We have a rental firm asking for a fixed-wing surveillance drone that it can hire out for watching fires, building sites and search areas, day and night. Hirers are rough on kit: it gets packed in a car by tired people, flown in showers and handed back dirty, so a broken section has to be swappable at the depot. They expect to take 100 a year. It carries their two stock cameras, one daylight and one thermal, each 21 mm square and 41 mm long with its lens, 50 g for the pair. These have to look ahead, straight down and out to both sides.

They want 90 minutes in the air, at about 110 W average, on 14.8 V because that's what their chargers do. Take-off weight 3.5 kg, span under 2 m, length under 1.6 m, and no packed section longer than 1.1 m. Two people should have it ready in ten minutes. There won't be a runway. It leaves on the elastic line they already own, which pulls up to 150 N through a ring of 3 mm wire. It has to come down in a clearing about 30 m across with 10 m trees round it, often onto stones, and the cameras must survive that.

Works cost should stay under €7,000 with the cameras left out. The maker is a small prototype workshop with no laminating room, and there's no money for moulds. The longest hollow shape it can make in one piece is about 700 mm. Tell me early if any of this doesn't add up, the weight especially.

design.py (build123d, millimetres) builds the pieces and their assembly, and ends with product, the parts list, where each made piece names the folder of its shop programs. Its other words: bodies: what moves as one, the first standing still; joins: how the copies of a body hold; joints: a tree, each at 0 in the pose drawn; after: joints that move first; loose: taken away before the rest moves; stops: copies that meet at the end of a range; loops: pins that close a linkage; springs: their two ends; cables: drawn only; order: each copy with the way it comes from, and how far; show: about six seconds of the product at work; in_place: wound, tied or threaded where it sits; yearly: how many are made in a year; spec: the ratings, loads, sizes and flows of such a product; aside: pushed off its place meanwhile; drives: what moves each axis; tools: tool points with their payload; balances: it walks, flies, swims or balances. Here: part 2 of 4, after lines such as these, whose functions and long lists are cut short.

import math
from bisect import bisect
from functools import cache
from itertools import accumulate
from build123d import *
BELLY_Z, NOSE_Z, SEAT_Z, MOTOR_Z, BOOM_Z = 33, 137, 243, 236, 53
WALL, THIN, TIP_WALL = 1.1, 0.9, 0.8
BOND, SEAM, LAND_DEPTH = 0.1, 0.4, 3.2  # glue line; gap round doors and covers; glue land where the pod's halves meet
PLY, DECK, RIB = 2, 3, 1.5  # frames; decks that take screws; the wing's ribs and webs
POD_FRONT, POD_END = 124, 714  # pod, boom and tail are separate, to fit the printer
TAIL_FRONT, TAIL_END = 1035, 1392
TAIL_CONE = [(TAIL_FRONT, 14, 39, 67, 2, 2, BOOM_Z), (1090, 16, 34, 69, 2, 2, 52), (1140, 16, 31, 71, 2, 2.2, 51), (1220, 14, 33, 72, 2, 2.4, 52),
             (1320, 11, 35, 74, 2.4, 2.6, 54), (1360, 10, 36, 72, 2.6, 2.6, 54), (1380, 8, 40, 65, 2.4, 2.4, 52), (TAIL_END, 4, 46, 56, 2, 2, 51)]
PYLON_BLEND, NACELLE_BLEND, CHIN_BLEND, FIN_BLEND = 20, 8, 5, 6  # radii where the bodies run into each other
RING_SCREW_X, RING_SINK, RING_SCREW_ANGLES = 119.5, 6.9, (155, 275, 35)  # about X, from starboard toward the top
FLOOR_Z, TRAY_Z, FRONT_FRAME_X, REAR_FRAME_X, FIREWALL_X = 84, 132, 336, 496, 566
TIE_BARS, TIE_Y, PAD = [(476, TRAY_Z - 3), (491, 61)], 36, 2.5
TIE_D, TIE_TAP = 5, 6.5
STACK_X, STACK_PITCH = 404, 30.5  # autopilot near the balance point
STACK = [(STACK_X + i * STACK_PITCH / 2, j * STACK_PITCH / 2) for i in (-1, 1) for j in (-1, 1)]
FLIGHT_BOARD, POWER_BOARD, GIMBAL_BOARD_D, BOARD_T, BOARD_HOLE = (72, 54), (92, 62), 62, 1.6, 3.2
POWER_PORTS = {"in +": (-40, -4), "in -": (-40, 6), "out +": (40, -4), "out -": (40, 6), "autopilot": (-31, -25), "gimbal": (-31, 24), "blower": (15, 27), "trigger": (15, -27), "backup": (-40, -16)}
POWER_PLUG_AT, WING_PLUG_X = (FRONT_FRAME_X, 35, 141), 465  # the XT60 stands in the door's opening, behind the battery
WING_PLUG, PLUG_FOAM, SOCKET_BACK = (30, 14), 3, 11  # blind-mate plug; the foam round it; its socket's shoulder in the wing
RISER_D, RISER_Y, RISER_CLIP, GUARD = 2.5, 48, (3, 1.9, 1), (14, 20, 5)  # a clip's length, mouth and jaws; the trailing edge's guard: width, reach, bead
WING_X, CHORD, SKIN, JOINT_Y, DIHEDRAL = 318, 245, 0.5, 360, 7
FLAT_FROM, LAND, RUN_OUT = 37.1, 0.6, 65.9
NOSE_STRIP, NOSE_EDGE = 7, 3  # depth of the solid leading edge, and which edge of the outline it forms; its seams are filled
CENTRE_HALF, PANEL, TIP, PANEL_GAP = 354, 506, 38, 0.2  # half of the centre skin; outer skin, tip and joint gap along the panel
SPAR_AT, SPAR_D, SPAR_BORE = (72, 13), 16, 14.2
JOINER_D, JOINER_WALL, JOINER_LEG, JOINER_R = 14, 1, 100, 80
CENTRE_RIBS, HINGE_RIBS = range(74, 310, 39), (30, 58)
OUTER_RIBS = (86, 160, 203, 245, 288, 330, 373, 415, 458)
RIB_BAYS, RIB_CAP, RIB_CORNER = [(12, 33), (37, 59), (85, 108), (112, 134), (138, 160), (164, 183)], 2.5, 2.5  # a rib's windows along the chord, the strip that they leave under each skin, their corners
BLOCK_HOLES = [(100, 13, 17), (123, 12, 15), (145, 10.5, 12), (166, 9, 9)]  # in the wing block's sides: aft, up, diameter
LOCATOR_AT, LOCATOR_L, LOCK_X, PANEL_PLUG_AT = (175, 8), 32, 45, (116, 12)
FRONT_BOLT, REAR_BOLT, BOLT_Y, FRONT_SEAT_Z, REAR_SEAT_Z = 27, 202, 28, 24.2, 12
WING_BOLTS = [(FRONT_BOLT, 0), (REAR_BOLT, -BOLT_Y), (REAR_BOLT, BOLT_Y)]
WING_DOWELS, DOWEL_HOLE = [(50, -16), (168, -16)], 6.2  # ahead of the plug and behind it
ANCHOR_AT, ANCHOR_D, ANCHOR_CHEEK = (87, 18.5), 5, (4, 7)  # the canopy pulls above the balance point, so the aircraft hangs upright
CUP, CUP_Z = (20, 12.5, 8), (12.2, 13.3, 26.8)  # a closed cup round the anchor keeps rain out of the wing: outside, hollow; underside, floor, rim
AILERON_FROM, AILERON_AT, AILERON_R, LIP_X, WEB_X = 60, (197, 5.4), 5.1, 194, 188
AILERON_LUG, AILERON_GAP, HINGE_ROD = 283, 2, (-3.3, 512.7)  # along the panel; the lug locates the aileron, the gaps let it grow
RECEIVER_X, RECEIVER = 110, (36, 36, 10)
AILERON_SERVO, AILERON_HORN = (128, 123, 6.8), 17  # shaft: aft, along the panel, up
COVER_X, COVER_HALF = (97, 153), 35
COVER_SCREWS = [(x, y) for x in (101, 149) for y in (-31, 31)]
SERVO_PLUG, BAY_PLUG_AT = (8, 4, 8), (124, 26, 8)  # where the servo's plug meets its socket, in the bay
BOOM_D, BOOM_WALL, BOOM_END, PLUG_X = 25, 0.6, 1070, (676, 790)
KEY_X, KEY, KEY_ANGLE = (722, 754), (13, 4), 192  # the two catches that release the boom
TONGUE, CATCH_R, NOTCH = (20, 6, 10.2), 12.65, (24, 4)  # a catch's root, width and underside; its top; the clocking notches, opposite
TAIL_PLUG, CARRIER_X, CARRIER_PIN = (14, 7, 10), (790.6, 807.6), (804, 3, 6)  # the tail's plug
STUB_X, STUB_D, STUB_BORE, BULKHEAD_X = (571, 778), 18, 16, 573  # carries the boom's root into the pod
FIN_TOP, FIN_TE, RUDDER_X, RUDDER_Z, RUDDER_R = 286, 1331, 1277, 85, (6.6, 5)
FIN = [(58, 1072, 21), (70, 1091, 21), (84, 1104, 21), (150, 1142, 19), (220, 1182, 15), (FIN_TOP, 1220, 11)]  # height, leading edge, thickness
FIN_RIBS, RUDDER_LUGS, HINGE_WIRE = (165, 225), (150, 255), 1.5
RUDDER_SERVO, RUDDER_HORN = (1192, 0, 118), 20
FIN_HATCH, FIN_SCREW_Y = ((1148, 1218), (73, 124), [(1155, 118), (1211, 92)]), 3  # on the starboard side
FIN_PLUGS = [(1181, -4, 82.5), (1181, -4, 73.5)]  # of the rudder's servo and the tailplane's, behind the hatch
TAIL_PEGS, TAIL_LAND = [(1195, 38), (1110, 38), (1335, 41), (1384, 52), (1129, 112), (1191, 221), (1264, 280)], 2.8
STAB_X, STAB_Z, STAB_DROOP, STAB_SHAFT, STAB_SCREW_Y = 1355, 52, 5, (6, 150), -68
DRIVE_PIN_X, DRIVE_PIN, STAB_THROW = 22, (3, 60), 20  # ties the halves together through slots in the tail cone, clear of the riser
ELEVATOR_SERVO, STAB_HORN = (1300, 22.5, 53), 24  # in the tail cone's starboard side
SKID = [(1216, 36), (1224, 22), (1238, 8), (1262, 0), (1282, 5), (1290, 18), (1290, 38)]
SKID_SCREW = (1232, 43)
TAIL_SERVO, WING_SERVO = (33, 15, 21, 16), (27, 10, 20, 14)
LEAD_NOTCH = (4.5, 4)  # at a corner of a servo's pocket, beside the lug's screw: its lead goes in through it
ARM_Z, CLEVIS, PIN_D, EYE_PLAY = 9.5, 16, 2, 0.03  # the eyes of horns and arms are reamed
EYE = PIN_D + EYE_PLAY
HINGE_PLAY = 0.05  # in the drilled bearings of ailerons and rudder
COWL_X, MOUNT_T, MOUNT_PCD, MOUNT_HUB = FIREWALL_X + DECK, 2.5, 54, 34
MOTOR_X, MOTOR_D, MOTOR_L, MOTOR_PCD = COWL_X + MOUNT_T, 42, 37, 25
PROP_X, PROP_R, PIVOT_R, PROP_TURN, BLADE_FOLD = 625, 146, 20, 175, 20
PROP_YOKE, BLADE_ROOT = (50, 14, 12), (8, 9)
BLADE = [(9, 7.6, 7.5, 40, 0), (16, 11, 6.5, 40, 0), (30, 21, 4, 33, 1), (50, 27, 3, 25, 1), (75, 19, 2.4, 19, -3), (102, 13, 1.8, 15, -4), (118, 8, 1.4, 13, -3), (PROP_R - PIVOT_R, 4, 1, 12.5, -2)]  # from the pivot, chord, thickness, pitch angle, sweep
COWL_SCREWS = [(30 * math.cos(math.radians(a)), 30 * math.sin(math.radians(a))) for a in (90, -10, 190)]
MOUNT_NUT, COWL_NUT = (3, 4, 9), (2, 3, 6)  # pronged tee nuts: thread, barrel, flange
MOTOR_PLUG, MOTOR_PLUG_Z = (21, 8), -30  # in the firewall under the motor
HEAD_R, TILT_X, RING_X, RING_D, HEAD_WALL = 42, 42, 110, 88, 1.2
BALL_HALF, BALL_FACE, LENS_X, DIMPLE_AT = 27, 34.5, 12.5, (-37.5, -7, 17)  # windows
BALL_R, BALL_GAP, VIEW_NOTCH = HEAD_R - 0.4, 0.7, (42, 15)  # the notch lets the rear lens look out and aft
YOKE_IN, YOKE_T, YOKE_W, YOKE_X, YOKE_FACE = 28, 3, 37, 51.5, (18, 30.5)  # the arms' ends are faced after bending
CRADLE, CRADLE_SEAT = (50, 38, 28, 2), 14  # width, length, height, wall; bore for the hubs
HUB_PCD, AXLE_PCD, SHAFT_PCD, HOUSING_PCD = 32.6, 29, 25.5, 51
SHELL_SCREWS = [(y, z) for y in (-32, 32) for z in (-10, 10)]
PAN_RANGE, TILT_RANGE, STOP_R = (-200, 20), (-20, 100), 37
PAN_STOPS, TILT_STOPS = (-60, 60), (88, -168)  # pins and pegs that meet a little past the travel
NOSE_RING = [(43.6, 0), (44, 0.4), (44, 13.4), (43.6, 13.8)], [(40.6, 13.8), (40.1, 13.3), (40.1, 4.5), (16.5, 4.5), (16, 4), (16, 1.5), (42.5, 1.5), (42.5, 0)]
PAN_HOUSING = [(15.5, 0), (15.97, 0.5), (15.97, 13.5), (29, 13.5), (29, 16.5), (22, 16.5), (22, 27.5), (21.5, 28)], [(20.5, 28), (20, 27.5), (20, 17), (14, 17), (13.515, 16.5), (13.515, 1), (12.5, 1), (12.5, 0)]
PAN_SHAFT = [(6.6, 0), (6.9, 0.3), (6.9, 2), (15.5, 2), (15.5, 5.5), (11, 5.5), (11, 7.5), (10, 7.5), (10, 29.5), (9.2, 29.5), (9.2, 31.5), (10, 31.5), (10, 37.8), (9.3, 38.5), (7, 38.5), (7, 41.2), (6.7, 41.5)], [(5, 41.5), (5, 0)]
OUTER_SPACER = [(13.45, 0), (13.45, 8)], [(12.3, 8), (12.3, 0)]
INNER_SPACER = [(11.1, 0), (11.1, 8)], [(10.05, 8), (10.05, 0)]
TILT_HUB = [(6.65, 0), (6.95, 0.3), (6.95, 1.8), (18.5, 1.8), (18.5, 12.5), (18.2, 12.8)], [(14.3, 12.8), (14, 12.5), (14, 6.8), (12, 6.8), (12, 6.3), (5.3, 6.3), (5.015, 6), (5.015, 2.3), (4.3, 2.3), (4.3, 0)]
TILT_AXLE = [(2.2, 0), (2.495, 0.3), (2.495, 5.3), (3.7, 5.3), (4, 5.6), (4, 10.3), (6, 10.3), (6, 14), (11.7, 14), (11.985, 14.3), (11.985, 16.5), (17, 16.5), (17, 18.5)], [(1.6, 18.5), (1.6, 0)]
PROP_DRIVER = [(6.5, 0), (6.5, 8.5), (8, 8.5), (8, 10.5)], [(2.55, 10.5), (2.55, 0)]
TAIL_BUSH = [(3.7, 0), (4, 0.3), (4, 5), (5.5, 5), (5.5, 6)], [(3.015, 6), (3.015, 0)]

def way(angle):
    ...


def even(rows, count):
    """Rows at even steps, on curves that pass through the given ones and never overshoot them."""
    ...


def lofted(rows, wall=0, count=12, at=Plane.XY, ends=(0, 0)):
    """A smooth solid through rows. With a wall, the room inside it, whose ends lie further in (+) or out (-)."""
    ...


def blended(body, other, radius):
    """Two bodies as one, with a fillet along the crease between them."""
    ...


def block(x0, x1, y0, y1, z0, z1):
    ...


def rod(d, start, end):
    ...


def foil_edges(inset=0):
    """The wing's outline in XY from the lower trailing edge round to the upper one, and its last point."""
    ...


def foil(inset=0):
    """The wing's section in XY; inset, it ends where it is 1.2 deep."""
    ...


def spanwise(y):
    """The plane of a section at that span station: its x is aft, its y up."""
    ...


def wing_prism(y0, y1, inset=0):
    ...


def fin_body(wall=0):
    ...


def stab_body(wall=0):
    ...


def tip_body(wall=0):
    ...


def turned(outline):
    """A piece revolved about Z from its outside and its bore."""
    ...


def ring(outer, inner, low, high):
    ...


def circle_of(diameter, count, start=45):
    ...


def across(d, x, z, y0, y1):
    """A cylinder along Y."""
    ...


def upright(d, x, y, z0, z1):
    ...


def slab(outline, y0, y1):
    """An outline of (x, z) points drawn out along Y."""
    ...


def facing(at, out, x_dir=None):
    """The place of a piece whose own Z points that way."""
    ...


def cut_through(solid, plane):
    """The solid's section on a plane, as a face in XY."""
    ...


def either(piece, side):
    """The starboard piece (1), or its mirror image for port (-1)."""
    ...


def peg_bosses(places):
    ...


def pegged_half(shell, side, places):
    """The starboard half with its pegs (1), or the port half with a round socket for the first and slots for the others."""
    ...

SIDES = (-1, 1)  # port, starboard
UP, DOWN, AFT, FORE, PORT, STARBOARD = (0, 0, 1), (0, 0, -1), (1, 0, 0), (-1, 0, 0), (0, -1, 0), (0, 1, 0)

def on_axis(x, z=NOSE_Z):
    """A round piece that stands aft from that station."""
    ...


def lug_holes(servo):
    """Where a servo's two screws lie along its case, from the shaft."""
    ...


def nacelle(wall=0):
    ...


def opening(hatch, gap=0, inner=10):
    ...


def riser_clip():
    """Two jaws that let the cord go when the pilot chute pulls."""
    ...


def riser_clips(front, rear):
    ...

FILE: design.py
def make_firewall():
    with BuildPart() as wall:
        with BuildSketch():
            add(Pos(0, -MOTOR_Z) * cut_through(nacelle(WALL + 0.15), Plane.YZ.offset(FIREWALL_X)))
            Circle(MOUNT_HUB / 2, mode=Mode.SUBTRACT)
            with Locations(*circle_of(MOUNT_PCD, 4)):
                Circle(MOUNT_NUT[1] / 2, mode=Mode.SUBTRACT)
            with Locations(*COWL_SCREWS):
                Circle(COWL_NUT[1] / 2, mode=Mode.SUBTRACT)
            with Locations((0, -6)):
                SlotOverall(48, 11, mode=Mode.SUBTRACT)  # cooling air
            with Locations((0, -17)):
                RectangleRounded(27, 14, 4, mode=Mode.SUBTRACT)
            with Locations((0, MOTOR_PLUG_Z)):
                Rectangle(MOTOR_PLUG[0] + 2 * BOND, MOTOR_PLUG[1] + 2 * BOND, mode=Mode.SUBTRACT)
        extrude(amount=DECK)
    return wall.part


def make_motor_mount():
    """A cross that is screwed on from behind, so that the motor is changed from outside the pod."""
    with BuildPart() as mount:
        with BuildSketch():
            Circle(MOUNT_HUB / 2)
            for angle in (45, -45):
                SlotCenterToCenter(MOUNT_PCD, 9, rotation=angle)
            Circle(4, mode=Mode.SUBTRACT)
            with Locations(*circle_of(MOTOR_PCD, 4), *circle_of(MOUNT_PCD, 4)):
                Circle(1.7, mode=Mode.SUBTRACT)
        extrude(amount=MOUNT_T)
    return mount.part


def make_tie_bar():
    with BuildPart() as bar:
        Cylinder(TIE_D / 2, 2 * TIE_Y)
        add([upright(2.5, 0, 0, s * (TIE_Y - TIE_TAP), s * TIE_Y) for s in SIDES], mode=Mode.SUBTRACT)
    return bar.part


def board(outline, holes, bore=0, bores=((0, 0),)):
    with BuildPart() as card:
        with BuildSketch():
            add(outline)
            with Locations(*holes):
                Circle(BOARD_HOLE / 2, mode=Mode.SUBTRACT)
            if bore:
                with Locations(*bores):
                    Circle(bore / 2, mode=Mode.SUBTRACT)
        extrude(amount=BOARD_T)
    return card.part


STACK_HOLES, GIMBAL_BORE = [(x - STACK_X, y) for x, y in STACK], 9


def make_flight_controller():
    return board(RectangleRounded(*FLIGHT_BOARD, 3), STACK_HOLES)


def make_power_board():
    return board(RectangleRounded(*POWER_BOARD, 3), STACK_HOLES, 2.9, [POWER_PORTS[name] for name in ("in +", "in -", "out +", "out -")])


def make_gimbal_board():
    return board(Circle(GIMBAL_BOARD_D / 2), circle_of(HOUSING_PCD, 4), GIMBAL_BORE)


# ---------------------------------------------------------------- wing; pieces lie about the leading edge, on the flat bottom
INSIDE = SKIN + BOND


def skin_prism(y0, y1, top):
    """The top or the bottom skin, from the leading edge's strip to the trailing edge."""
    outer, inner = (foil_edges(inset)[0][slice(NOSE_EDGE + 1, None) if top else slice(NOSE_EDGE)] for inset in (0, SKIN))
    section = Face(Wire([*outer, Edge.make_line(outer[-1] @ 1, inner[-1] @ 1), *inner, Edge.make_line(outer[0] @ 0, inner[0] @ 0)]))
    return Solid.extrude(spanwise(y0) * section, (0, y1 - y0, 0))


def wing_core(y0, y1, end=CHORD):
    """The room between the skins, behind the leading edge's strip."""
    return wing_prism(y0, y1, INSIDE) & block(NOSE_STRIP + BOND, end, y0 - 1, y1 + 1, -1, 40)


def leading_edge(length):
    """A moulding with a rebate for each skin."""
    nose = foil_edges()[0][NOSE_EDGE]
    with BuildPart() as strip:
        with BuildSketch(spanwise(length / 2)):
            add(foil(INSIDE))
            Rectangle(NOSE_STRIP, 60, align=(Align.MIN, Align.CENTER), mode=Mode.INTERSECT)
            add(Face(Wire([nose, Edge.make_line(nose @ 1, nose.arc_center), Edge.make_line(nose.arc_center, nose @ 0)])))
        extrude(amount=length, dir=PORT)
    return strip.part


def make_centre_leading_edge():
    return leading_edge(2 * CENTRE_HALF)


def make_outer_leading_edge():
    return leading_edge(PANEL - PANEL_GAP)


CENTRE_TOP_HOLES = [(x, y, 6.6) for x, y in [*WING_BOLTS, (REAR_BOLT, 0)]]
CENTRE_BOTTOM_HOLES = [(x, y, 5.6) for x, y in WING_BOLTS] + [(x, y, 7.6) for x, y in WING_DOWELS]
RISER_HOLE = (ANCHOR_AT[0] + 1, 0, 16)  # the cup's rim stands through it
CENTRE_WINDOWS = [(WING_PLUG_X - WING_X, 0, WING_PLUG[1] + 0.4, WING_PLUG[0] + 0.4), (RECEIVER_X, 0, RECEIVER[0] + 1, RECEIVER[1] + 1)]  # plug, satellite receiver
SERVO_WINDOWS = [(AILERON_SERVO[0] - 3, AILERON_SERVO[1], 40, 67), (AILERON_SERVO[0] - 8, AILERON_SERVO[1], 40, 24)]  # case; lugs
LOCK_S = 11
OUTER_HOLES = [(x, AILERON_SERVO[1] + y, 2.6) for x, y in COVER_SCREWS] + [(LOCK_X, LOCK_S, 3.4)]


def make_centre_skin():
    with BuildPart() as skin:
        add(skin_prism(-CENTRE_HALF, CENTRE_HALF, top=True))
        add([upright(d, x, y, 0, 40) for x, y, d in (*CENTRE_TOP_HOLES, RISER_HOLE)], mode=Mode.SUBTRACT)
    return skin.part


def make_centre_bottom_skin():
    with BuildPart() as skin:
        add(skin_prism(-CENTRE_HALF, CENTRE_HALF, top=False))
        add([upright(d, x, y, -1, 4) for x, y, d in CENTRE_BOTTOM_HOLES], mode=Mode.SUBTRACT)
        for x, y, length, width in CENTRE_WINDOWS:
            with Locations((x, y)):
                Box(length, width, 4, mode=Mode.SUBTRACT)
    return skin.part


def outer_skin(side, top):
    with BuildPart() as skin:
        add(skin_prism(PANEL_GAP, PANEL, top))
        add(block(LIP_X, CHORD + 5, AILERON_FROM, PANEL + 1, -5, 30), mode=Mode.SUBTRACT)
        if not top:
            for x, y, length, width in SERVO_WINDOWS:
                with Locations((x, y)):
                    Box(length, width, 4, mode=Mode.SUBTRACT)
            add([upright(d, x, y, -1, 2) for x, y, d in OUTER_HOLES], mode=Mode.SUBTRACT)
    return either(skin.part, side)


def make_outer_skin_port():
    return outer_skin(-1, top=True)


def make_outer_skin_starboard():
    return outer_skin(1, top=True)


def make_outer_bottom_skin_port():
    return outer_skin(-1, top=False)


def make_outer_bottom_skin_starboard():
    return outer_skin(1, top=False)


def rib(end, holes=()):
    """Two cap strips, joined by posts and by the web round the spar."""
    within = foil(INSIDE + RIB_CAP)
    post = lambda x: [(x, v.Y) for v in (within & Edge.make_line((x, -1), (x, 40))).vertices().sort_by(Axis.Y)]
    bays = [[*post(front), *post(rear)[::-1]] for front, rear in RIB_BAYS]
    with BuildSketch() as windows:
        for corners in bays:
            Polygon(*corners[::-1], align=None)
        fillet(windows.vertices(), RIB_CORNER)
    with BuildPart() as plate:
        with BuildSketch():
            add(foil(INSIDE))
            with Locations((end, 0)):
                Rectangle(end - NOSE_STRIP - BOND, 60, align=(Align.MAX, Align.CENTER), mode=Mode.INTERSECT)
            add(windows.sketch, mode=Mode.SUBTRACT)
            for x, z, d in [(*SPAR_AT, SPAR_D + 2 * BOND), *holes]:
                with Locations((x, z)):
                    Circle(d / 2, mode=Mode.SUBTRACT)
        extrude(amount=RIB)
    return plate.part


def make_centre_rib():
    return rib(CHORD)


def make_outer_rib():
    return rib(WEB_X)


def make_hinge_rib():
    return rib(CHORD, [(*AILERON_AT, PIN_D + HINGE_PLAY)])


def make_rear_web():
    with BuildPart() as web:
        with BuildSketch():
            Rectangle(PANEL - 6.2 - HINGE_RIBS[1] - RIB / 2, 11, align=Align.MIN)
        extrude(amount=RIB)
    return web.part


def make_wing_block():
    """Ties the bolts, dowels, plug, antenna and the parachute's anchor to the spar."""
    (near, far), (cup_x, _, hole), (under, floor, rim), plug_x = ANCHOR_CHEEK, RISER_HOLE, CUP_Z, WING_PLUG_X - WING_X
    columns = [upright(11, x, y, 0, 40) for x, y, _ in CENTRE_TOP_HOLES]
    webs = [block(FRONT_BOLT, SPAR_AT[0], -1, 1, 0, 40), across(SPAR_D + 3, *SPAR_AT, -near, near), block(REAR_BOLT - 1, REAR_BOLT + 1, -40, 40, 0, 40),
            *[block(plug_x + s * 4.8, plug_x + s * 6, -40, 40, 0, 40) for s in SIDES]]  # the socket's back bears on these
    anchor = [*[block(SPAR_AT[0] - 12, cup_x + CUP[0] / 2, s * near, s * far, 0, 40) for s in SIDES], upright(CUP[0], cup_x, 0, under, 40)]
    with BuildPart() as core:
        add(wing_prism(-34, 34, INSIDE) & block(12, 212, -40, 40, -1, 40))
        add(block(0, CHORD, -32.6, 32.6, 1.8, 40).fuse(block(0, FLAT_FROM, -32.6, 32.6, -1, 2)).cut(*columns, *webs, *anchor), mode=Mode.SUBTRACT)
        add(upright(hole - 4 * BOND, cup_x, 0, ANCHOR_AT[1], rim))
        with BuildSketch(Plane.XY.offset(floor)):
            with Locations((cup_x, 0)):
                SlotOverall(CUP[1], CUP[2] - 2 * BOND)
        extrude(amount=rim, mode=Mode.SUBTRACT)
        fillet(core.faces().sort_by(Axis.Z)[-1].inner_wires()[0].edges(), 1.2)  # the riser runs over it
        add([across(SPAR_D + 2 * BOND, *SPAR_AT, -40, 40), across(ANCHOR_D + 2 * BOND, *ANCHOR_AT, -far, 40)], mode=Mode.SUBTRACT)
        add([across(d, x, z, s * 32, s * 40) for s in SIDES for x, z, d in BLOCK_HOLES], mode=Mode.SUBTRACT)
        add([upright(DOWEL_HOLE + 4.4, x, y, 1, 11) for x, y in WING_DOWELS])
        add([upright(d, a, y, -1, 40) for a, y, d in CENTRE_BOTTOM_HOLES[:len(WING_BOLTS)]] + [upright(6.5, REAR_BOLT, 0, 1.8, 40)], mode=Mode.SUBTRACT)
        with BuildSketch():
            with Locations(WING_DOWELS[0]):
                Circle(DOWEL_HOLE / 2)
            with Locations(WING_DOWELS[1]):
                SlotCenterToCenter(1, DOWEL_HOLE)  # takes up the error in their pitch
        extrude(amount=12, mode=Mode.SUBTRACT)
        add(rod(4.5, (REAR_BOLT - 8, 0, 4.2), (REAR_BOLT, 0, 4.2)), mode=Mode.SUBTRACT)  # antenna lead
        add([block(RECEIVER_X - 15, RECEIVER_X + 15, s * 14, s * 19.8, 1, RECEIVER[2] + 3) for s in SIDES])  # rails that the receiver hangs under
        add([Pos(x, y, 0) * block(0.1 - length / 2, length / 2 - 0.1, 0.1 - width / 2, width / 2 - 0.1, -1, top) for (x, y, length, width), top in zip(CENTRE_WINDOWS, (SOCKET_BACK, RECEIVER[2] + 1.8))], mode=Mode.SUBTRACT)
        add([block(162, 192, -6, 26, -1, 3), block(60, 88, 8, 26, -1, 2.5), block(60, 88, -8, -26, -1, 2.5)], mode=Mode.SUBTRACT)
    return core.part


def make_anchor_bar():
    with BuildPart() as bar:
        Cylinder(ANCHOR_D / 2, 2 * ANCHOR_CHEEK[1])
    return bar.part


def make_riser_guard():
    """A shoe on the trailing edge, with a bead for the riser to run round."""
    width, reach, bead = GUARD
    y0, y1 = RISER_Y - width / 2, RISER_Y + width / 2
    with BuildPart() as guard:
        add(wing_prism(y0, y1, -BOND - THIN) & block(CHORD - reach, CHORD - 0.5, y0 - 1, y1 + 1, -5, 10))
        add([across(bead, CHORD, 0.6, y0, y1), *[across(bead + 4, CHORD, 0.6, y, y + s) for y, s in ((y0, 1), (y1, -1))]])
        add(Pos(0.4, 0, 0) * wing_prism(y0 - 1, y1 + 1, -BOND), mode=Mode.SUBTRACT)
    return guard.part


def bolt_seat(x, d, top):
    """Levels the wing's top under a bolt head."""
    with BuildPart() as seat:
        add(upright(d, 0, 0, 5, top))
        add([Pos(-x, 0, 0) * wing_prism(-20, 20), upright(6.5, 0, 0, 0, 40)], mode=Mode.SUBTRACT)
    return seat.part


def make_front_seat():
    return bolt_seat(FRONT_BOLT, 16, FRONT_SEAT_Z)


def make_rear_seat():
    return bolt_seat(REAR_BOLT, 12, REAR_SEAT_Z)


def rib_room(y0, y1, keep):
    """The hollow of a printed rib, less what stays standing in it."""
    return (wing_prism(y0, y1, INSIDE + 1) & block(NOSE_STRIP + BOND + 1, 218, y0, y1, -1, 40)).cut(*keep)


def plug_pocket(y0, y1, grow=0):
    x, z = PANEL_PLUG_AT
    return block(x - 7.1 - grow, x + 7.1 + grow, y0, y1, z - 3.6 - grow, z + 3.6 + grow)


RIB_WINDOWS = [(22, 11, 11), (98, 13, 13), (140, 11, 13), (158, 9.5, 10)]
ROOT = Pos(0, JOINT_Y, 0) * Rot(DIHEDRAL, 0, 0)


def joint_rib(side):
    """Closes the centre panel, and takes up the angle to the outer one."""
    inner = CENTRE_HALF - 6
    keep = [across(SPAR_D + 3, *SPAR_AT, 300, 400), ROOT * across(7, *LOCATOR_AT, -30, 5), ROOT * across(11, *LOCATOR_AT, -3.5, 5), ROOT * across(6, *AILERON_AT, -6, 5), ROOT * plug_pocket(-30, 5, 1), ROOT * block(-5, 300, -1.2, 20, -20, 60), block(LOCK_X - 5, LOCK_X + 5, 300, 400, 0, 12)]
    tongue = block(LOCK_X - 4, LOCK_X + 4, -1, LOCK_S + 6, 2.6, 8)
    funnel = facing((LOCATOR_AT[0], 0.1, LOCATOR_AT[1]), PORT) * Solid.make_cone(4.6, 2, 3)  # the pin finds it before the tongue enters
    with BuildPart() as wedge:
        add([wing_prism(CENTRE_HALF, JOINT_Y + 2), wing_core(inner, CENTRE_HALF)])
        add(ROOT * block(-5, 300, 0, 20, -20, 60), mode=Mode.SUBTRACT)
        add(rib_room(inner - 1, JOINT_Y + 1, keep), mode=Mode.SUBTRACT)
        add(ROOT * tongue.chamfer(1.5, None, tongue.edges().group_by(Axis.Y)[-1]))  # tongue for the lock screw
        add([across(SPAR_D + 2 * BOND, *SPAR_AT, 300, CENTRE_HALF - 2), across(JOINER_D + 1.2, *SPAR_AT, 300, 400)], mode=Mode.SUBTRACT)
        add([ROOT * across(4.25, *LOCATOR_AT, -30, 5), ROOT * funnel, ROOT * plug_pocket(-30, 5), ROOT * upright(4, LOCK_X, LOCK_S, 2, 9)], mode=Mode.SUBTRACT)
        add([ROOT * across(3, *AILERON_AT, HINGE_ROD[0] - 0.3, 1), *[ROOT * across(d, x, z, -2, 1) for x, z, d in RIB_WINDOWS]], mode=Mode.SUBTRACT)
    return either(wedge.part, side)


def make_joint_rib_port():
    return joint_rib(-1)


def make_joint_rib_starboard():
    return joint_rib(1)


def root_rib(side):
    keep = [across(SPAR_D + 3, *SPAR_AT, 0, 30), across(7, *LOCATOR_AT, 0, 30), across(6, *AILERON_AT, 0, 30), plug_pocket(0, 30, 1), block(LOCK_X - 6, LOCK_X + 6, 0, 30, 0, 9.6)]
    with BuildPart() as root:
        add(wing_core(PANEL_GAP, 6))
        add(rib_room(1.4, 7, keep), mode=Mode.SUBTRACT)
        add([across(SPAR_D + 3, *SPAR_AT, 5, 14), across(7, *LOCATOR_AT, 5, 12), block(LOCK_X - 6, LOCK_X + 6, 5, LOCK_S + 6, INSIDE, 9.6)])
        add([across(SPAR_D + 2 * BOND, *SPAR_AT, 7, 20), across(JOINER_D + 1.2, *SPAR_AT, -1, 20), across(4 + BOND, *LOCATOR_AT, -1, 20), plug_pocket(-1, 20)], mode=Mode.SUBTRACT)
        add([block(LOCK_X - 4.2, LOCK_X + 4.2, -1, 30, 2.6, 8.3), upright(3.4, LOCK_X, LOCK_S, -1, 12), across(PIN_D + 2 * BOND, *AILERON_AT, -1, 20), *[across(d, x, z, -1, 2) for x, z, d in RIB_WINDOWS]], mode=Mode.SUBTRACT)
        with BuildSketch(spanwise(0)):  # the slot's lead-in
            with Locations((LOCK_X, 5.45)):
                Rectangle(10.4, 7.7)
        extrude(amount=-1.2, taper=45, mode=Mode.SUBTRACT)
    return either(root.part, side)


def make_root_rib_port():
    return root_rib(-1)


def make_root_rib_starboard():
    return root_rib(1)


def wing_tip(side):
    keep = [across(SPAR_D + 3, *SPAR_AT, -10, 0), block(SPAR_AT[0] - 1, SPAR_AT[0] + 1, -10, 0, 0, 40)]
    with BuildPart() as tip:
        add([tip_body(), wing_core(-6, 0, WEB_X + RIB)])
        add(tip_body(TIP_WALL) & block(0, WEB_X - 2, 1.2, TIP, -1, 40), mode=Mode.SUBTRACT)
        add(tip_body(TIP_WALL) & block(WEB_X - 3, 222, 9, TIP, -1, 40), mode=Mode.SUBTRACT)
        add(rib_room(-7, 1.3, keep) & block(0, WEB_X - 3, -10, 5, -1, 40), mode=Mode.SUBTRACT)
        add([across(SPAR_D + 2 * BOND, *SPAR_AT, -10, 0.5), across(PIN_D + HINGE_PLAY, *AILERON_AT, -1, HINGE_ROD[1] - PANEL + 0.3)], mode=Mode.SUBTRACT)
    return either(tip.part, side)


def make_wing_tip_port():
    return wing_tip(-1)


def make_wing_tip_starboard():
    return wing_tip(1)


def wedge_section(radius, tail, wall=0):
    """A control surface about its hinge: a round nose and two flanks to a trailing edge 1.2 thick."""
    tail = Vector(tail)
    reach, lean = tail.length, math.degrees(math.atan2(tail.Y, tail.X))
    flank = math.degrees(math.acos((radius - 0.6) / reach))
    nose = [way(lean + a) * (radius - wall) for a in (flank, 180, -flank)]
    short = wall * reach / (radius - 0.6)
    rear = [way(lean) * (reach - short) + way(lean + a) * 0.6 for a in (flank, -flank)]
    return Wire([Edge.make_three_point_arc(*nose), Edge.make_line(nose[2], rear[1]), Edge.make_line(rear[1], rear[0]), Edge.make_line(rear[0], nose[0])])


def horn(length):
    """In XY about a hinge: a blade down to an eye."""
    blade = Solid.extrude(Face(Wire.make_polygon([(-2.2, -length, -1), (2.2, -length, -1), (3, -length * 0.62, -1), (14, -3, -1), (-1, -3, -1)])), (0, 0, 2))
    return blade.fuse(upright(5, 0, -length, -1, 1)).cut(upright(EYE, 0, -length, -2, 2))


def aileron(side):
    """About its hinge."""
    start, end, tail = AILERON_FROM + AILERON_GAP, PANEL - AILERON_GAP, (CHORD - AILERON_AT[0], 0.6 - AILERON_AT[1])
    prism = lambda y0, y1, wall=0: Solid.extrude(spanwise(y0) * Face(wedge_section(AILERON_R, tail, wall)), (0, y1 - y0, 0))
    notch = lambda grow=0: block(-10, 4 + grow, AILERON_LUG - 2 - grow, AILERON_LUG + 2 + grow, -10, 10)
    stations = (AILERON_SERVO[1], *OUTER_RIBS[3::2])
    with BuildPart() as surface:
        add(prism(start, end))
        add(spanwise(AILERON_SERVO[1]).location * horn(AILERON_HORN))
        bosses = [across(AILERON_R * 2 - 0.5, 0, 0, y - 6, y + 6) for y in (start, AILERON_LUG, end)]
        ribs = [block(-6, 18, y - 0.5, y + 0.5, -10, 10) for y in stations]
        add(prism(start + 1, end - 1, 0.8).cut(*bosses, *ribs, notch(1)), mode=Mode.SUBTRACT)
        add([notch(), across(PIN_D + HINGE_PLAY, 0, 0, start, end), across(PIN_D + 0.3, 0, 0, AILERON_LUG - 8, AILERON_LUG + 8), *[across(5, 0, 0, y - 1, y + 1) for y in stations]], mode=Mode.SUBTRACT)  # for the middle lug and the hinge rod
        add([across(4.5, 12, -1.2, y - 1.5, y + 1.5) for y in (start, end)], mode=Mode.SUBTRACT)  # powder holes
    return either(surface.part, side)


def make_aileron_port():
    return aileron(-1)


def make_aileron_starboard():
    return aileron(1)


def make_aileron_lug():
    """The middle bearing, on the rear web; about the hinge."""
    web = WEB_X + RIB - AILERON_AT[0]
    with BuildPart() as lug:
        add([block(web, web + 1.2, -8, 8, -4.5, 4.5), block(web, 0, -1.5, 1.5, -3, 3), across(6, 0, 0, -1.5, 1.5)])
        add(across(PIN_D + 0.3, 0, 0, -2, 2), mode=Mode.SUBTRACT)
    return lug.part


def make_servo_frame():
    """About the servo's arm; the case lies to port of it, in both panels."""
    length, width, depth, _ = WING_SERVO
    x, z = AILERON_SERVO[0], AILERON_SERVO[2]
    front, rear, lugs = x + width / 2 - length, x + width / 2, -ARM_Z
    half = (OUTER_RIBS[1] - OUTER_RIBS[0] - RIB) / 2 - BOND
    with BuildPart() as frame:
        add(block(*COVER_X, -half, half, INSIDE, 1.8))
        add([block(front - 1.4, rear + 1.4, lugs - depth - 1.4, lugs + 3.4, 1, z + width / 2 + 1.2), block(front - 7, rear + 7, lugs - 1.4, lugs + 3.4, 1, z + width / 2 + 1.2)])
        add([upright(5.6, a, b, 1, 7) for a, b in COVER_SCREWS])
        add(wing_prism(lugs - 1.4, lugs - 0.2, INSIDE) & block(front - 7, rear + 7, -half, half, z + width / 2, 40))  # carries the top skin across the bay
        add(Pos(*BAY_PLUG_AT[:2]) * block(0, SERVO_PLUG[2], SERVO_PLUG[1] / 2, SERVO_PLUG[1] / 2 + 1.2, 1, BAY_PLUG_AT[2] + SERVO_PLUG[0] / 2))  # for the socket
        add([block(front - 0.15, rear + 0.15, lugs - depth - 0.15, lugs + 8, 0, z + width / 2), block(front - 5.7, rear + 5.7, lugs - 0.15, lugs + 2.15, 0, z + width / 2)], mode=Mode.SUBTRACT)
        add([block(front, rear + 11, lugs + 3.4, 28, 0, 3), block(front - 3, front + 1, lugs - depth + 2, lugs - depth + 8, 0, z + 3)], mode=Mode.SUBTRACT)  # window, lead
        add([upright(1.7, a, b, 0, 8) for a, b in COVER_SCREWS], mode=Mode.SUBTRACT)
    return frame.part


PAD_AT = Pos(AILERON_SERVO[0] - 8.5, -ARM_Z - 9, AILERON_SERVO[2] - WING_SERVO[1] / 2 - 1.2)  # 1.2 under the servo's case
SERVO_PAD = (17, 12, 1.8)  # squeezed by a third


def make_servo_cover():
    """A plate with a blister over the arm, open at the rear."""
    blister = [(104, 2, -2.5, 2, 2, 2, 0), (110, 5, -8.5, 3, 2, 2.4, 0), (122, 6, -11.8, 3, 2, 3, 0), (140, 6, -11.8, 3, 2, 3, 0), (COVER_X[1], 5.6, -11.4, 3, 2, 3, 0)]
    with BuildPart() as cover:
        with BuildSketch(Plane.XY.offset(-0.9)):
            with Locations((sum(COVER_X) / 2, 0)):
                RectangleRounded(COVER_X[1] - COVER_X[0], 2 * COVER_HALF, 4)
        extrude(amount=0.9)
        add(lofted(blister, 0, 8) & block(0, 200, -20, 20, -20, -0.5))
        add(lofted(blister[1:], TIP_WALL, 8, ends=(1, -1)), mode=Mode.SUBTRACT)
        add(PAD_AT * Pos(0, 0, -1) * unit(*SERVO_PAD[:2], 1, radius=1))  # seat of the foam pad
        add([upright(2.5, a, b, -2, 1) for a, b in COVER_SCREWS], mode=Mode.SUBTRACT)
    return cover.part


def make_joiner():
    """About the middle of its bend."""
    with BuildPart() as joiner:
        with BuildLine():
            FilletPolyline((-JOINER_LEG, 0), (0, 0), way(DIHEDRAL) * JOINER_LEG, radius=JOINER_R)
        with BuildSketch(Plane.YZ.offset(-JOINER_LEG)):
            Circle(JOINER_D / 2)
            Circle(JOINER_D / 2 - JOINER_WALL, mode=Mode.SUBTRACT)
        sweep()
    return joiner.part


# ---------------------------------------------------------------- boom and tail
PLUG_D = BOOM_D - 2 * BOOM_WALL - 2 * BOND
KEYS = [Pos(x, 0, BOOM_Z) * Rot(KEY_ANGLE - 90, 0, 0) for x in KEY_X]
*NOTCHES, CARRIER_PIN_AT = [Pos(x, 0, BOOM_Z) * Rot(KEY_ANGLE + 90, 0, 0) for x in (POD_END, BOOM_END, CARRIER_PIN[0])]
CARRIER_HOLE, TAIL_PLUG_BACK = CARRIER_PIN[1] + 2 * BOND, PLUG_X[1] + 0.2 + TAIL_PLUG[2]


def key_shape(size, play, low, high):
    with BuildPart() as key:
        with BuildSketch(Plane.XY.offset(low)):
            SlotOverall(size[0] + play, size[1] + play)
        extrude(amount=high - low)
    return key.part


def make_boom():
    """Along X from its front end, with the catches' slots on top and a clocking notch under each end."""
    length = BOOM_END - POD_END
    with BuildPart() as boom:
        with BuildSketch(Plane.YZ):
            Circle(BOOM_D / 2)
            Circle(BOOM_D / 2 - BOOM_WALL, mode=Mode.SUBTRACT)
        extrude(amount=length)
        add([Pos(x - POD_END, 0, 0) * key_shape(KEY, 0, 5, 20) for x in KEY_X], mode=Mode.SUBTRACT)
        add([Pos(x, 0, 0) * key_shape(NOTCH, 0, -20, -5) for x in (0, length)], mode=Mode.SUBTRACT)
        add(upright(CARRIER_HOLE, CARRIER_PIN[0] - POD_END, 0, -20, -5), mode=Mode.SUBTRACT)  # for the plug carrier's pin
    return boom.part


def plug_spline(play=0):
    """Clocks the boom's plug in the pod."""
    return block(PLUG_X[0] + 4 - play, PLUG_X[0] + 24 + play, -2 - play, 2 + play, BOOM_Z + 10, BOOM_Z + 13 + play)

def make_boom_plug():
    """The boom slides over it and is held by two catches on sprung tongues; pressed in together, they let it go."""
    length, r, nose = PLUG_X[1] - PLUG_X[0] - 2, PLUG_D / 2, -KEY[0] / 2
    root, width, under = TONGUE
    ramp = on_axis(0, 0) * turned(([(CATCH_R, nose), (CATCH_R, nose + 4), (r, -nose)], [(0, -nose), (0, nose)]))
    slit = block(nose - 0.8, root, -width / 2 - 0.8, width / 2 + 0.8, 5, 20).cut(block(nose, root + 1, -width / 2, width / 2, under, 21))
    with BuildPart() as plug:
        add(on_axis(PLUG_X[0] + 2, BOOM_Z) * turned(([(r, 0), (r, length - 1), (r - 1, length)], [(0, length), (0, length - 4), (STUB_D / 2 + BOND, length - 4), (STUB_D / 2 + BOND, 0)])))
        add([at * slit for at in KEYS], mode=Mode.SUBTRACT)
        add([at * (key_shape(KEY, -2 * BOND, under + 0.5, 20) & ramp) for at in KEYS])
        add([plug_spline(), NOTCHES[0] * (key_shape(NOTCH, -BOND, under, BOOM_D / 2) & block(0.2, 20, -5, 5, 0, 20))])
        add(tail_plug_room(PLUG_X[1] - 5, PLUG_X[1] + 1), mode=Mode.SUBTRACT)  # for the tail's socket
    return plug.part


def tail_plug_room(x0, x1, grow=BOND):
    y, z = TAIL_PLUG[0] / 2 + grow, TAIL_PLUG[1] / 2 + grow
    return block(x0, x1, -y, y, BOOM_Z - z, BOOM_Z + z)


def make_plug_carrier():
    """Holds the tail's plug in the boom: sliding the boom home plugs it in, and drawing the boom off pulls it out."""
    (front, rear), r, wall = CARRIER_X, PLUG_D / 2, 1.2
    length = rear - front
    with BuildPart() as carrier:
        add(on_axis(front, BOOM_Z) * turned(([(r, 0), (r, length - 0.4), (r - 0.4, length)], [(r - 1, length), (r - 1, 0)])))
        add([on_axis(TAIL_PLUG_BACK, BOOM_Z) * upright(PLUG_D - 1, 0, 0, 0, wall), tail_plug_room(front, TAIL_PLUG_BACK, BOND + wall), CARRIER_PIN_AT * block(-3, 3, -2.7, 2.7, 5.4, r - 0.6)])
        add([tail_plug_room(front - 1, TAIL_PLUG_BACK), CARRIER_PIN_AT * upright(CARRIER_PIN[1] + BOND, 0, 0, BOOM_D / 2 - BOND - CARRIER_PIN[2], 20)], mode=Mode.SUBTRACT)
        add(tail_plug_room(front, TAIL_PLUG_BACK + wall, -wall), mode=Mode.SUBTRACT)  # the leads' sockets pass; the plug bears on the ledge
    return carrier.part


POST_X = RUDDER_X - RUDDER_R[0] - 0.6
BUSH_Y = 10.3
RUDDER_SERVO_AT = Pos(RUDDER_SERVO) * Pos(0, 0, -ARM_Z)
ELEVATOR_SERVO_AT = facing(Vector(ELEVATOR_SERVO) - Vector(0, ARM_Z, 0), STARBOARD, AFT)
ELEVATOR_LEAD_AT = (TAIL_SERVO[1] / 2 - TAIL_SERVO[0], LEAD_NOTCH[1] / 2 - TAIL_SERVO[1] / 2 - 0.25)  # about the servo's shaft
END_CLIP = facing((TAIL_END, 0, TAIL_CONE[-1][-1]), AFT, DOWN)


def skid_tongue(play=0):
    return block(1226 - play, 1262 + play, -2 - play, 2 + play, 25, 47 + play)


@cache
def tail_cone(wall=0):
    return lofted(TAIL_CONE, wall, 20, ends=(0, 2 * wall))


def tail_land():
    """A flange inside the seam, which widens its glue face."""
    belly, back = [(x, low + TAIL_LAND) for x, _, low, *_ in TAIL_CONE[:-1]], [(x, high - TAIL_LAND) for x, _, _, high, *_ in TAIL_CONE]
    post = [(POST_X + 20, RUDDER_Z - 1 - TAIL_LAND), (POST_X - TAIL_LAND, RUDDER_Z - 1 - TAIL_LAND), (POST_X - TAIL_LAND, FIN_TOP - TAIL_LAND)]
    edge = [(x + 1.6 * TAIL_LAND, min(z, FIN_TOP - TAIL_LAND)) for z, x, _ in FIN[:0:-1]]
    return block(TAIL_FRONT, TAIL_END, -1.2, 1.2, 0, 300).cut(slab([*belly, *back[6:3:-1], *post, *edge, *back[1::-1]], -2, 2))


@cache
def tail_shell():
    length, width = TAIL_SERVO[:2]
    plug_x, plug_y, _ = FIN_PLUGS[0]
    with BuildPart() as room:
        add(tail_cone(THIN).fuse(fin_body(THIN)))
        add([tail_land(), *peg_bosses(TAIL_PEGS), block(plug_x - SERVO_PLUG[2], plug_x, -20, plug_y - SERVO_PLUG[1] / 2, 69, 87)], mode=Mode.SUBTRACT)  # and the sockets' pad
        add([block(1000, BOOM_END + 2, -30, 30, 0, 100), block(POST_X - THIN, 1400, -30, 30, RUDDER_Z - 0.6 - THIN, 300)], mode=Mode.SUBTRACT)  # boom socket, fin post
        add([block(1170, 1250, -20, 20, z - 0.4, z + 0.4) for z in FIN_RIBS], mode=Mode.SUBTRACT)
        add([upright(6, RUDDER_X, 0, RUDDER_Z - 7, RUDDER_Z), *[across(12, STAB_X, STAB_Z, s * 5.3, s * 20) for s in SIDES]], mode=Mode.SUBTRACT)
        add([skid_tongue(1.2), across(7, *SKID_SCREW, -20, 20), *[Solid.make_cone(3.5, 7.5, 12, Plane((x, 0, z), z_dir=PORT)) for x, z in FIN_HATCH[2]]], mode=Mode.SUBTRACT)
    with BuildPart() as shell:
        add(blended(tail_cone(), fin_body(), FIN_BLEND))
        add([across(12, STAB_X, STAB_Z, -BUSH_Y, BUSH_Y)])
        add([room.part, block(POST_X, 1400, -30, 30, RUDDER_Z - 0.6, 300)], mode=Mode.SUBTRACT)
        add([facing((TAIL_FRONT - 1, 0, BOOM_Z), AFT, DOWN) * upright(d, 0, 0, 0, length) for d, length in ((BOOM_D + 2 * BOND, BOOM_END - TAIL_FRONT + 1), (BOOM_D - 2, 40))], mode=Mode.SUBTRACT)
        add(NOTCHES[1] * (key_shape(NOTCH, -BOND, PLUG_D / 2 - 0.3, BOOM_D / 2 + 0.6) & block(-20, 1, -5, 5, 0, 20)))  # sets the fin square to the wing
        add(ELEVATOR_SERVO_AT * Pos(width / 2 - length / 2, 0, -5) * unit(length + 15, width + 4, 5))  # seat of the tailplane's servo
        add([ELEVATOR_SERVO_AT * hole for hole in (Pos(width / 2 - length / 2, 0, -10) * unit(length + 0.5, width + 0.5, 11, radius=1), *[upright(1.7, x, 0, -10, 1) for x in lug_holes(TAIL_SERVO)])], mode=Mode.SUBTRACT)
        add(ELEVATOR_SERVO_AT * Pos(*ELEVATOR_LEAD_AT, -10) * unit(2 * LEAD_NOTCH[0], LEAD_NOTCH[1] - BOND, 11, radius=1), mode=Mode.SUBTRACT)  # for its lead
        with BuildSketch(spanwise(0)):  # for the drive pin
            SlotArc(Edge.make_circle(DRIVE_PIN_X, Plane((STAB_X, STAB_Z, 0)), -STAB_THROW - 2, STAB_THROW + 2), DRIVE_PIN[0] + 1)
        extrude(amount=20, both=True, mode=Mode.SUBTRACT)
        add([*riser_clips(TAIL_FRONT, TAIL_END), END_CLIP * riser_clip()])
        add([across(8.1, STAB_X, STAB_Z, -20, 20), skid_tongue(0.1), upright(HINGE_WIRE + 0.1, RUDDER_X, 0, RUDDER_Z - 6, RUDDER_Z)], mode=Mode.SUBTRACT)
        add([across(4.8, *SKID_SCREW, -20, -5), across(2.5, *SKID_SCREW, -6, 0), across(1.7, *SKID_SCREW, 0, 9)], mode=Mode.SUBTRACT)
        add(block(RUDDER_SERVO[0] - 12, RUDDER_SERVO[0] + 12, -20, -5, RUDDER_SERVO[2] - 1.8, RUDDER_SERVO[2] + 1.8), mode=Mode.SUBTRACT)  # the servo's arm
        add([opening(FIN_HATCH, inner=0), *[across(1.7, x, z, -7.4, 1) for x, z in FIN_HATCH[2]]], mode=Mode.SUBTRACT)
    return shell.part


def make_tail_port():
    return pegged_half(tail_shell(), -1, TAIL_PEGS)


def make_tail_starboard():
    with BuildPart() as half:
        add(pegged_half(tail_shell(), 1, TAIL_PEGS))
        for z in RUDDER_LUGS:
            add([block(POST_X - 0.5, RUDDER_X, 0, 3, z - 2, z + 2), block(POST_X + 0.2, RUDDER_X, -3, 0, z - 2, z + 2), upright(6, RUDDER_X, 0, z - 2, z + 2)])
        add(upright(HINGE_WIRE + 0.1, RUDDER_X, 0, RUDDER_Z, FIN_TOP), mode=Mode.SUBTRACT)
    return half.part


def make_fin_hatch():
    """Carries the rudder's servo on a shelf, and comes out with it."""
    length, width = TAIL_SERVO[:2]
    (x0, x1), _, screws = FIN_HATCH
    top = RUDDER_SERVO[2] - ARM_Z
    shelf = block(x0 + 6, x1 - 8, -20, 20, top - 5, top)
    with BuildPart() as hatch:
        add(fin_body() & opening(FIN_HATCH, SEAM, 0))
        add(fin_body(THIN).cut(shelf, *[across(7, x, z, -1, 20) for x, z in screws]), mode=Mode.SUBTRACT)
        add(fin_body(THIN + 0.15) & shelf & block(x0, x1, -20, 0, 0, top))
        add([RUDDER_SERVO_AT * block(width / 2 - length - 0.25, width / 2 + 0.25, -20, width / 2 + 0.25, -10, 1), *[RUDDER_SERVO_AT * upright(1.7, x, 0, -10, 1) for x in lug_holes(TAIL_SERVO)]], mode=Mode.SUBTRACT)
        add([across(d, x, z, y, 20) for x, z in screws for d, y in ((2.5, -1), (4.8, FIN_SCREW_Y))], mode=Mode.SUBTRACT)
    return hatch.part


def make_rudder():
    """About its hinge."""
    def body(wall=0):
        return Solid.make_loft([Pos(0, 0, z) * wedge_section(r, (FIN_TE - RUDDER_X, 0), wall) for z, r in zip((RUDDER_Z + wall, FIN_TOP - wall), RUDDER_R)], ruled=True)

    notch = lambda z, grow=0: block(-10, 4 + grow, -10, 10, z - 2.3 - grow, z + 2.3 + grow)
    with BuildPart() as rudder:
        add([body(), Pos(0, 0, RUDDER_SERVO[2]) * horn(RUDDER_HORN)])
        add(body(0.8).cut(*[notch(z, 1.2) for z in RUDDER_LUGS], block(-10, 20, -10, 10, RUDDER_SERVO[2] - 0.5, RUDDER_SERVO[2] + 0.5), upright(9.6, 0, 0, FIN_TOP - 9, 300), upright(5, 0, 0, 0, RUDDER_Z + 6)), mode=Mode.SUBTRACT)
        add([*[notch(z) for z in RUDDER_LUGS], upright(HINGE_WIRE + HINGE_PLAY, 0, 0, 0, 300), upright(HINGE_WIRE + 0.3, 0, 0, RUDDER_Z + 10, FIN_TOP - 12)], mode=Mode.SUBTRACT)
        add(upright(6, 0, 0, FIN_TOP - 4, 300), mode=Mode.SUBTRACT)  # room for pliers at the wire's end
        add([upright(4.5, x, 0, RUDDER_Z - 1, RUDDER_Z + 2) for x in (9, 18)], mode=Mode.SUBTRACT)  # powder holes
    return rudder.part


def make_hinge_wire():
    with BuildPart() as wire:
        Cylinder(HINGE_WIRE / 2, FIN_TOP - RUDDER_Z + 6, align=(Align.CENTER, Align.CENTER, Align.MIN))
    return wire.part


def tailplane(side):
    """About the shaft. The starboard half has the horn, and carries shaft and drive pin; the port half slides onto both."""
    (d, length), (pin_d, pin_l), horn_y, screw_y = STAB_SHAFT, DRIVE_PIN, ELEVATOR_SERVO[1], -STAB_SCREW_Y
    keep = [across(d + 2, 0, 0, 0, length / 2 + 2), block(-0.5, 0.5, 0, length / 2 + 2, -10, 10), block(-20, 45, length / 2 + 1, length / 2 + 2, -10, 10), block(0, 45, 155, 155.8, -10, 10),
            across(pin_d + 2, DRIVE_PIN_X, 0, 0, pin_l / 2 + 2), block(DRIVE_PIN_X - 0.5, DRIVE_PIN_X + 0.5, 0, pin_l / 2 + 2, -10, 10),
            block(-6, 16, horn_y - 0.6, horn_y + 0.6, -10, 10) if side > 0 else upright(6.4, 0, screw_y, -10, 0)]
    with BuildPart() as half:
        add(stab_body())
        if side > 0:
            add(facing((0, horn_y, 0), STARBOARD, AFT) * horn(STAB_HORN))
        add(stab_body(0.8).cut(*keep), mode=Mode.SUBTRACT)
        add([across(d + 0.15, 0, 0, 0, length / 2 + 0.5), across(pin_d + (2 * BOND if side > 0 else EYE_PLAY), DRIVE_PIN_X, 0, 0, pin_l / 2 + 0.5)], mode=Mode.SUBTRACT)
        if side < 0:
            add([upright(2.3, 0, screw_y, -10, 0), upright(4.4, 0, screw_y, -10, -d / 2 - 1.2)], mode=Mode.SUBTRACT)
        add([across(5, x, 0, 10, 14) for x in (-14, 11, 34)], mode=Mode.SUBTRACT)  # powder holes
    return either(half.part, side)


def make_tailplane_port():
    return tailplane(-1)


def make_tailplane_starboard():
    return tailplane(1)


def make_tailplane_shaft():
    d, length = STAB_SHAFT
    with BuildPart() as shaft:
        add(across(d, 0, 0, -length / 2, length / 2))
        add(upright(2, 0, STAB_SCREW_Y, -d, d), mode=Mode.SUBTRACT)  # near the end, where it doesn't bend
    return shaft.part


def make_tail_bush():
    return turned(TAIL_BUSH)


def make_tail_skid():
    with BuildPart() as skid:
        with BuildSketch(Plane.XZ):
            with BuildLine():
                Spline(*SKID)
                Line(SKID[-1], SKID[0])
            make_face()
        extrude(amount=2.5, both=True)
        add(tail_cone(-0.15), mode=Mode.SUBTRACT)
        add(skid_tongue())
        add(across(2.5, *SKID_SCREW, -3, 3), mode=Mode.SUBTRACT)
    return skid.part


# ---------------------------------------------------------------- camera head
HUB_Z, AXLE_Z = CRADLE[2] / 2 - 1.8, CRADLE[2] / 2
SHAFT_X, HOUSING_X = TILT_X + YOKE_X + YOKE_T - 2, 101
CAMERA_SCREWS = (-5, 9)  # along the cradle, in each side wall
STOP_HOLE, DRIVER_HOLE = 3.03, 5  # in the ring: for the bonded stop pins; for a driver to the shells' screws


def make_nose_ring():
    with BuildPart() as ring_:
        add(turned(NOSE_RING))
        with Locations(*circle_of(HOUSING_PCD, 4)):
            Cylinder(1.5, 20, mode=Mode.SUBTRACT)
        with Locations(*[way(a) * STOP_R for a in PAN_STOPS]):
            Cylinder(STOP_HOLE / 2, 20, mode=Mode.SUBTRACT)
        with Locations(*SHELL_SCREWS):
            Cylinder(DRIVER_HOLE / 2, 20, mode=Mode.SUBTRACT)
        for a in RING_SCREW_ANGLES:
            with Locations(facing(way(a) * RING_D / 2 + Vector(0, 0, RING_SCREW_X - RING_X), way(a))):
                CounterSinkHole(1.7, RING_SINK / 2, 6, 90)
    return ring_.part


def drilled(outline, diameter, count, d, start=45):
    with BuildPart() as piece:
        add(turned(outline))
        with Locations(*circle_of(diameter, count, start)):
            Cylinder(d / 2, 100, mode=Mode.SUBTRACT)
    return piece.part


def make_pan_housing():
    return drilled(PAN_HOUSING, HOUSING_PCD, 4, 3.2)


def make_pan_shaft():
    with BuildPart() as shaft:
        add(turned(PAN_SHAFT))
        add([upright(2.5, p.X, p.Y, 1, 5.5) for p in circle_of(SHAFT_PCD, 4)], mode=Mode.SUBTRACT)
    return shaft.part


def make_outer_spacer():
    return turned(OUTER_SPACER)


def make_inner_spacer():
    return turned(INNER_SPACER)


def make_bearing_retainer():
    return ring(39.6, 25.2, 0, 1.5)


def make_tilt_hub():
    return drilled(TILT_HUB, HUB_PCD, 4, 2.2)


AXLE_LEAD, YOKE_LEAD_X = 8.8, 39.5


def make_tilt_axle():
    with BuildPart() as axle:
        add(drilled(TILT_AXLE, AXLE_PCD, 3, 2.2, 60))
        add(upright(3, AXLE_LEAD, 0, 12, 20), mode=Mode.SUBTRACT)  # motor or encoder lead
    return axle.part


YOKE_EARS = (74, 32)
YOKE_ARM_HOLES = [(0, 24), (YOKE_LEAD_X, 8)]
YOKE_BACK_HOLES = [(0, 0, 14), *[(p.X, p.Y, 2.7) for p in circle_of(SHAFT_PCD, 4)], *[(y, z, 2.5) for y, z in SHELL_SCREWS]]


def make_yoke():
    out, back = YOKE_IN + YOKE_T, YOKE_X + YOKE_T
    with BuildPart() as yoke:
        with BuildSketch(Plane.XZ) as side:
            Polygon((0, out), (back, out), (back, -out), (0, -out), (0, -YOKE_IN), (YOKE_X, -YOKE_IN), (YOKE_X, YOKE_IN), (0, YOKE_IN), align=None)
            fillet(side.vertices().group_by(Axis.X)[-1], 2 * YOKE_T)
            fillet([v for v in side.vertices() if abs(v.X - YOKE_X) < 0.01 and abs(v.Y) > YOKE_IN - 0.01], YOKE_T)
        extrude(amount=YOKE_W / 2, both=True)
        add([upright(YOKE_W, 0, 0, s * YOKE_IN, s * out) for s in SIDES])
        with BuildSketch(Plane.YZ.offset(YOKE_X)):
            RectangleRounded(*YOKE_EARS, 4)
        extrude(amount=YOKE_T)
        add([*[upright(d, x, 0, -40, 40) for x, d in YOKE_ARM_HOLES], *[upright(2, p.X, p.Y, -40, 40) for p in circle_of(AXLE_PCD, 3, 60)]], mode=Mode.SUBTRACT)
        add([block(-YOKE_W, YOKE_FACE[0], -YOKE_W, YOKE_W, s * YOKE_FACE[1], s * 40) for s in SIDES], mode=Mode.SUBTRACT)  # seats of the axles
        add([rod(d, (YOKE_X - 1, y, z), (back + 1, y, z)) for y, z, d in YOKE_BACK_HOLES], mode=Mode.SUBTRACT)
    return yoke.part


def make_cradle():
    width, length, height, wall = CRADLE
    with BuildPart() as cradle:
        with BuildSketch(Plane.XZ):
            Rectangle(width, height)
            Rectangle(width - 2 * wall, height - 2 * wall, mode=Mode.SUBTRACT)
        extrude(amount=length / 2, both=True)
        add([upright(CRADLE_SEAT, 0, 0, -20, 20), *[upright(2, p.X, p.Y, -20, 20) for p in circle_of(HUB_PCD, 4)]], mode=Mode.SUBTRACT)
        add([rod(2.2, (-30, y, 0), (30, y, 0)) for y in CAMERA_SCREWS], mode=Mode.SUBTRACT)
    return cradle.part


def ball_half(side):
    """The half with the windows (1), or the one behind it."""
    with BuildPart() as half:
        Sphere(BALL_R, rotation=(0, 0, -90 * side))
        add(block(-50, 50, side * 0.05, BALL_FACE if side > 0 else -50, -BALL_HALF, BALL_HALF), mode=Mode.INTERSECT)
        room = Solid.make_sphere(BALL_R - HEAD_WALL).rotate(Axis.Z, -90 * side) & block(-50, 50, -50, BALL_FACE - 2, 2 - BALL_HALF, BALL_HALF - 2)
        dimple = Vector(DIMPLE_AT).normalized()
        add(room if side > 0 else room.cut(rod(12, dimple * (BALL_R - 2.6), dimple * 50)), mode=Mode.SUBTRACT)
        add(upright(29, 0, 0, -30, 30), mode=Mode.SUBTRACT)
        with Locations(*[facing(p + Vector(0, 0, s * BALL_HALF), (0, 0, s)) for p in circle_of(HUB_PCD, 4) if p.Y * side > 0 for s in SIDES]):
            CounterSinkHole(1.1, 2.3, 3, 90)
        peg = way(TILT_STOPS[side < 0]) * 22.5
        add(upright(3, peg.X, peg.Y, BALL_HALF - 1, BALL_HALF + 3))  # meets the yoke past the travel
        if side > 0:
            add([across(d, s * LENS_X, 0, y, 40) for s in SIDES for d, y in ((14, 30), (17.2, BALL_FACE - 1))], mode=Mode.SUBTRACT)
        else:
            add(rod(9, dimple * (BALL_R - 1.4), dimple * 50), mode=Mode.SUBTRACT)
    return half.part


def make_ball_front():
    return ball_half(1)


def make_ball_back():
    return ball_half(-1)


def nose_shell(side):
    """The upper (1) or lower half of the orange sleeve, with its cheek."""
    end = RING_X - TILT_X + 1.1  # it runs in the ring's recess
    bullet = lambda r, to: Solid.make_sphere(r).rotate(Axis.Y, 90).fuse(rod(2 * r, (0, 0, 0), (to, 0, 0)))
    view = lambda grow=0: block(0, VIEW_NOTCH[0] + grow, 20, 50, -VIEW_NOTCH[1] - grow, VIEW_NOTCH[1] + grow)
    slot = lambda x0, x1: block(x0, x1, -50, 50, -BALL_HALF - BALL_GAP, BALL_HALF + BALL_GAP)
    bosses = [block(YOKE_X - 9, YOKE_X, y - 3 * math.copysign(1, y), math.copysign(45, y), z - 3, z + 3) for y, z in SHELL_SCREWS]
    with BuildPart() as shell:
        add(bullet(HEAD_R, end))
        add(bullet(HEAD_R - HEAD_WALL, end + 1).cut(*bosses, view(HEAD_WALL), block(end - 6.6, end - 1.1, -2, 2, -45, 2 - STOP_R)), mode=Mode.SUBTRACT)  # with the pan stop
        add([slot(-50, 9.5), view()], mode=Mode.SUBTRACT)
        add(Solid.make_sphere(BALL_R + BALL_GAP).rotate(Axis.Y, 90) & slot(0, 50), mode=Mode.SUBTRACT)
        add([rod(1.7, (YOKE_X - 8, y, z), (YOKE_X, y, z)) for y, z in SHELL_SCREWS], mode=Mode.SUBTRACT)
        add(block(-50, 80, -50, 50, side * 0.02, side * 50), mode=Mode.INTERSECT)
    return shell.part


def make_upper_nose_shell():
    return nose_shell(1)


def make_lower_nose_shell():
    return nose_shell(-1)


# ---------------------------------------------------------------- propeller
FORK_FLOOR, FORK_W = PIVOT_R - BLADE_ROOT[1] / 2 - 0.05, BLADE_ROOT[0] + 0.2


def make_propeller_yoke():
    length, width, height = PROP_YOKE
    with BuildPart() as yoke:
        Box(length, width, height)
        Cylinder(2.5, height, mode=Mode.SUBTRACT)  # for the motor's 5 mm shaft
        add([block(s * FORK_FLOOR, s * length, -FORK_W / 2, FORK_W / 2, -height, height) for s in SIDES], mode=Mode.SUBTRACT)
        add([across(3, s * PIVOT_R, 0, -width, width) for s in SIDES] + [across(3, 0, 0, 0, width)], mode=Mode.SUBTRACT)  # pivots, set screw
    return yoke.part


def make_propeller_driver():
    return turned(PROP_DRIVER)


# ---------------------------------------------------------------- bought parts, to their catalogue sizes
def blade():
    """About its pivot: along X, leading with -Y, driving the air and folding toward Z. A square heel stops it open."""
    width, depth = BLADE_ROOT
    sections = [Plane((x, sweep_, 0), x_dir=(0, math.cos(math.radians(a)), math.sin(math.radians(a))), z_dir=(1, 0, 0)) * Wire.make_ellipse(chord / 2, thick / 2) for x, chord, thick, a, sweep_ in even(BLADE, 16)]
    with BuildPart() as piece:
        add([Solid.make_loft(sections), across(depth, 0, 0, -width / 2, width / 2), block(0, 10, -width / 2, width / 2, -depth / 2, depth / 2), block(-depth / 2, 0, -width / 2, width / 2, -depth / 2, 0)])
        add(across(3.1, 0, 0, -width, width), mode=Mode.SUBTRACT)
    return piece.part


def screw(d, length, head, high, socket=0):
    """A pan, button or cap screw; without a socket it has a cross recess."""
    with BuildPart() as piece:
        add([upright(head, 0, 0, 0, high), upright(d, 0, 0, -length, 0)])
        fillet(piece.edges().group_by(Axis.Z)[-1], min(high * 0.5, head * 0.2))
        with BuildSketch(Plane.XY.offset(high)):
            if socket:
                RegularPolygon(socket / 2, 6, major_radius=False)
            else:
                Rectangle(d, 0.2 * d)
                Rectangle(0.2 * d, d)
        extrude(amount=-0.55 * high, mode=Mode.SUBTRACT)
    return piece.part


def countersunk(d, length, socket):
    with BuildPart() as piece:
        add(turned(([(d / 2, -length), (d / 2, -0.62 * d), (1.12 * d, 0)], [(0, 0), (0, -length)])))
        with BuildSketch():
            RegularPolygon(socket / 2, 6, major_radius=False)
        extrude(amount=-0.5 * d, mode=Mode.SUBTRACT)
    return piece.part


def shoulder_screw(length):
    return screw(2.98, length, 5, 2, 2).fuse(upright(2, 0, 0, -length - 3.8, -length))


def lock_nut(d, flats, threaded, high):
    """With a nylon insert."""
    return hexagon(flats, threaded).fuse(upright(0.95 * flats, 0, 0, threaded, high)).cut(upright(d, 0, 0, 0, high))
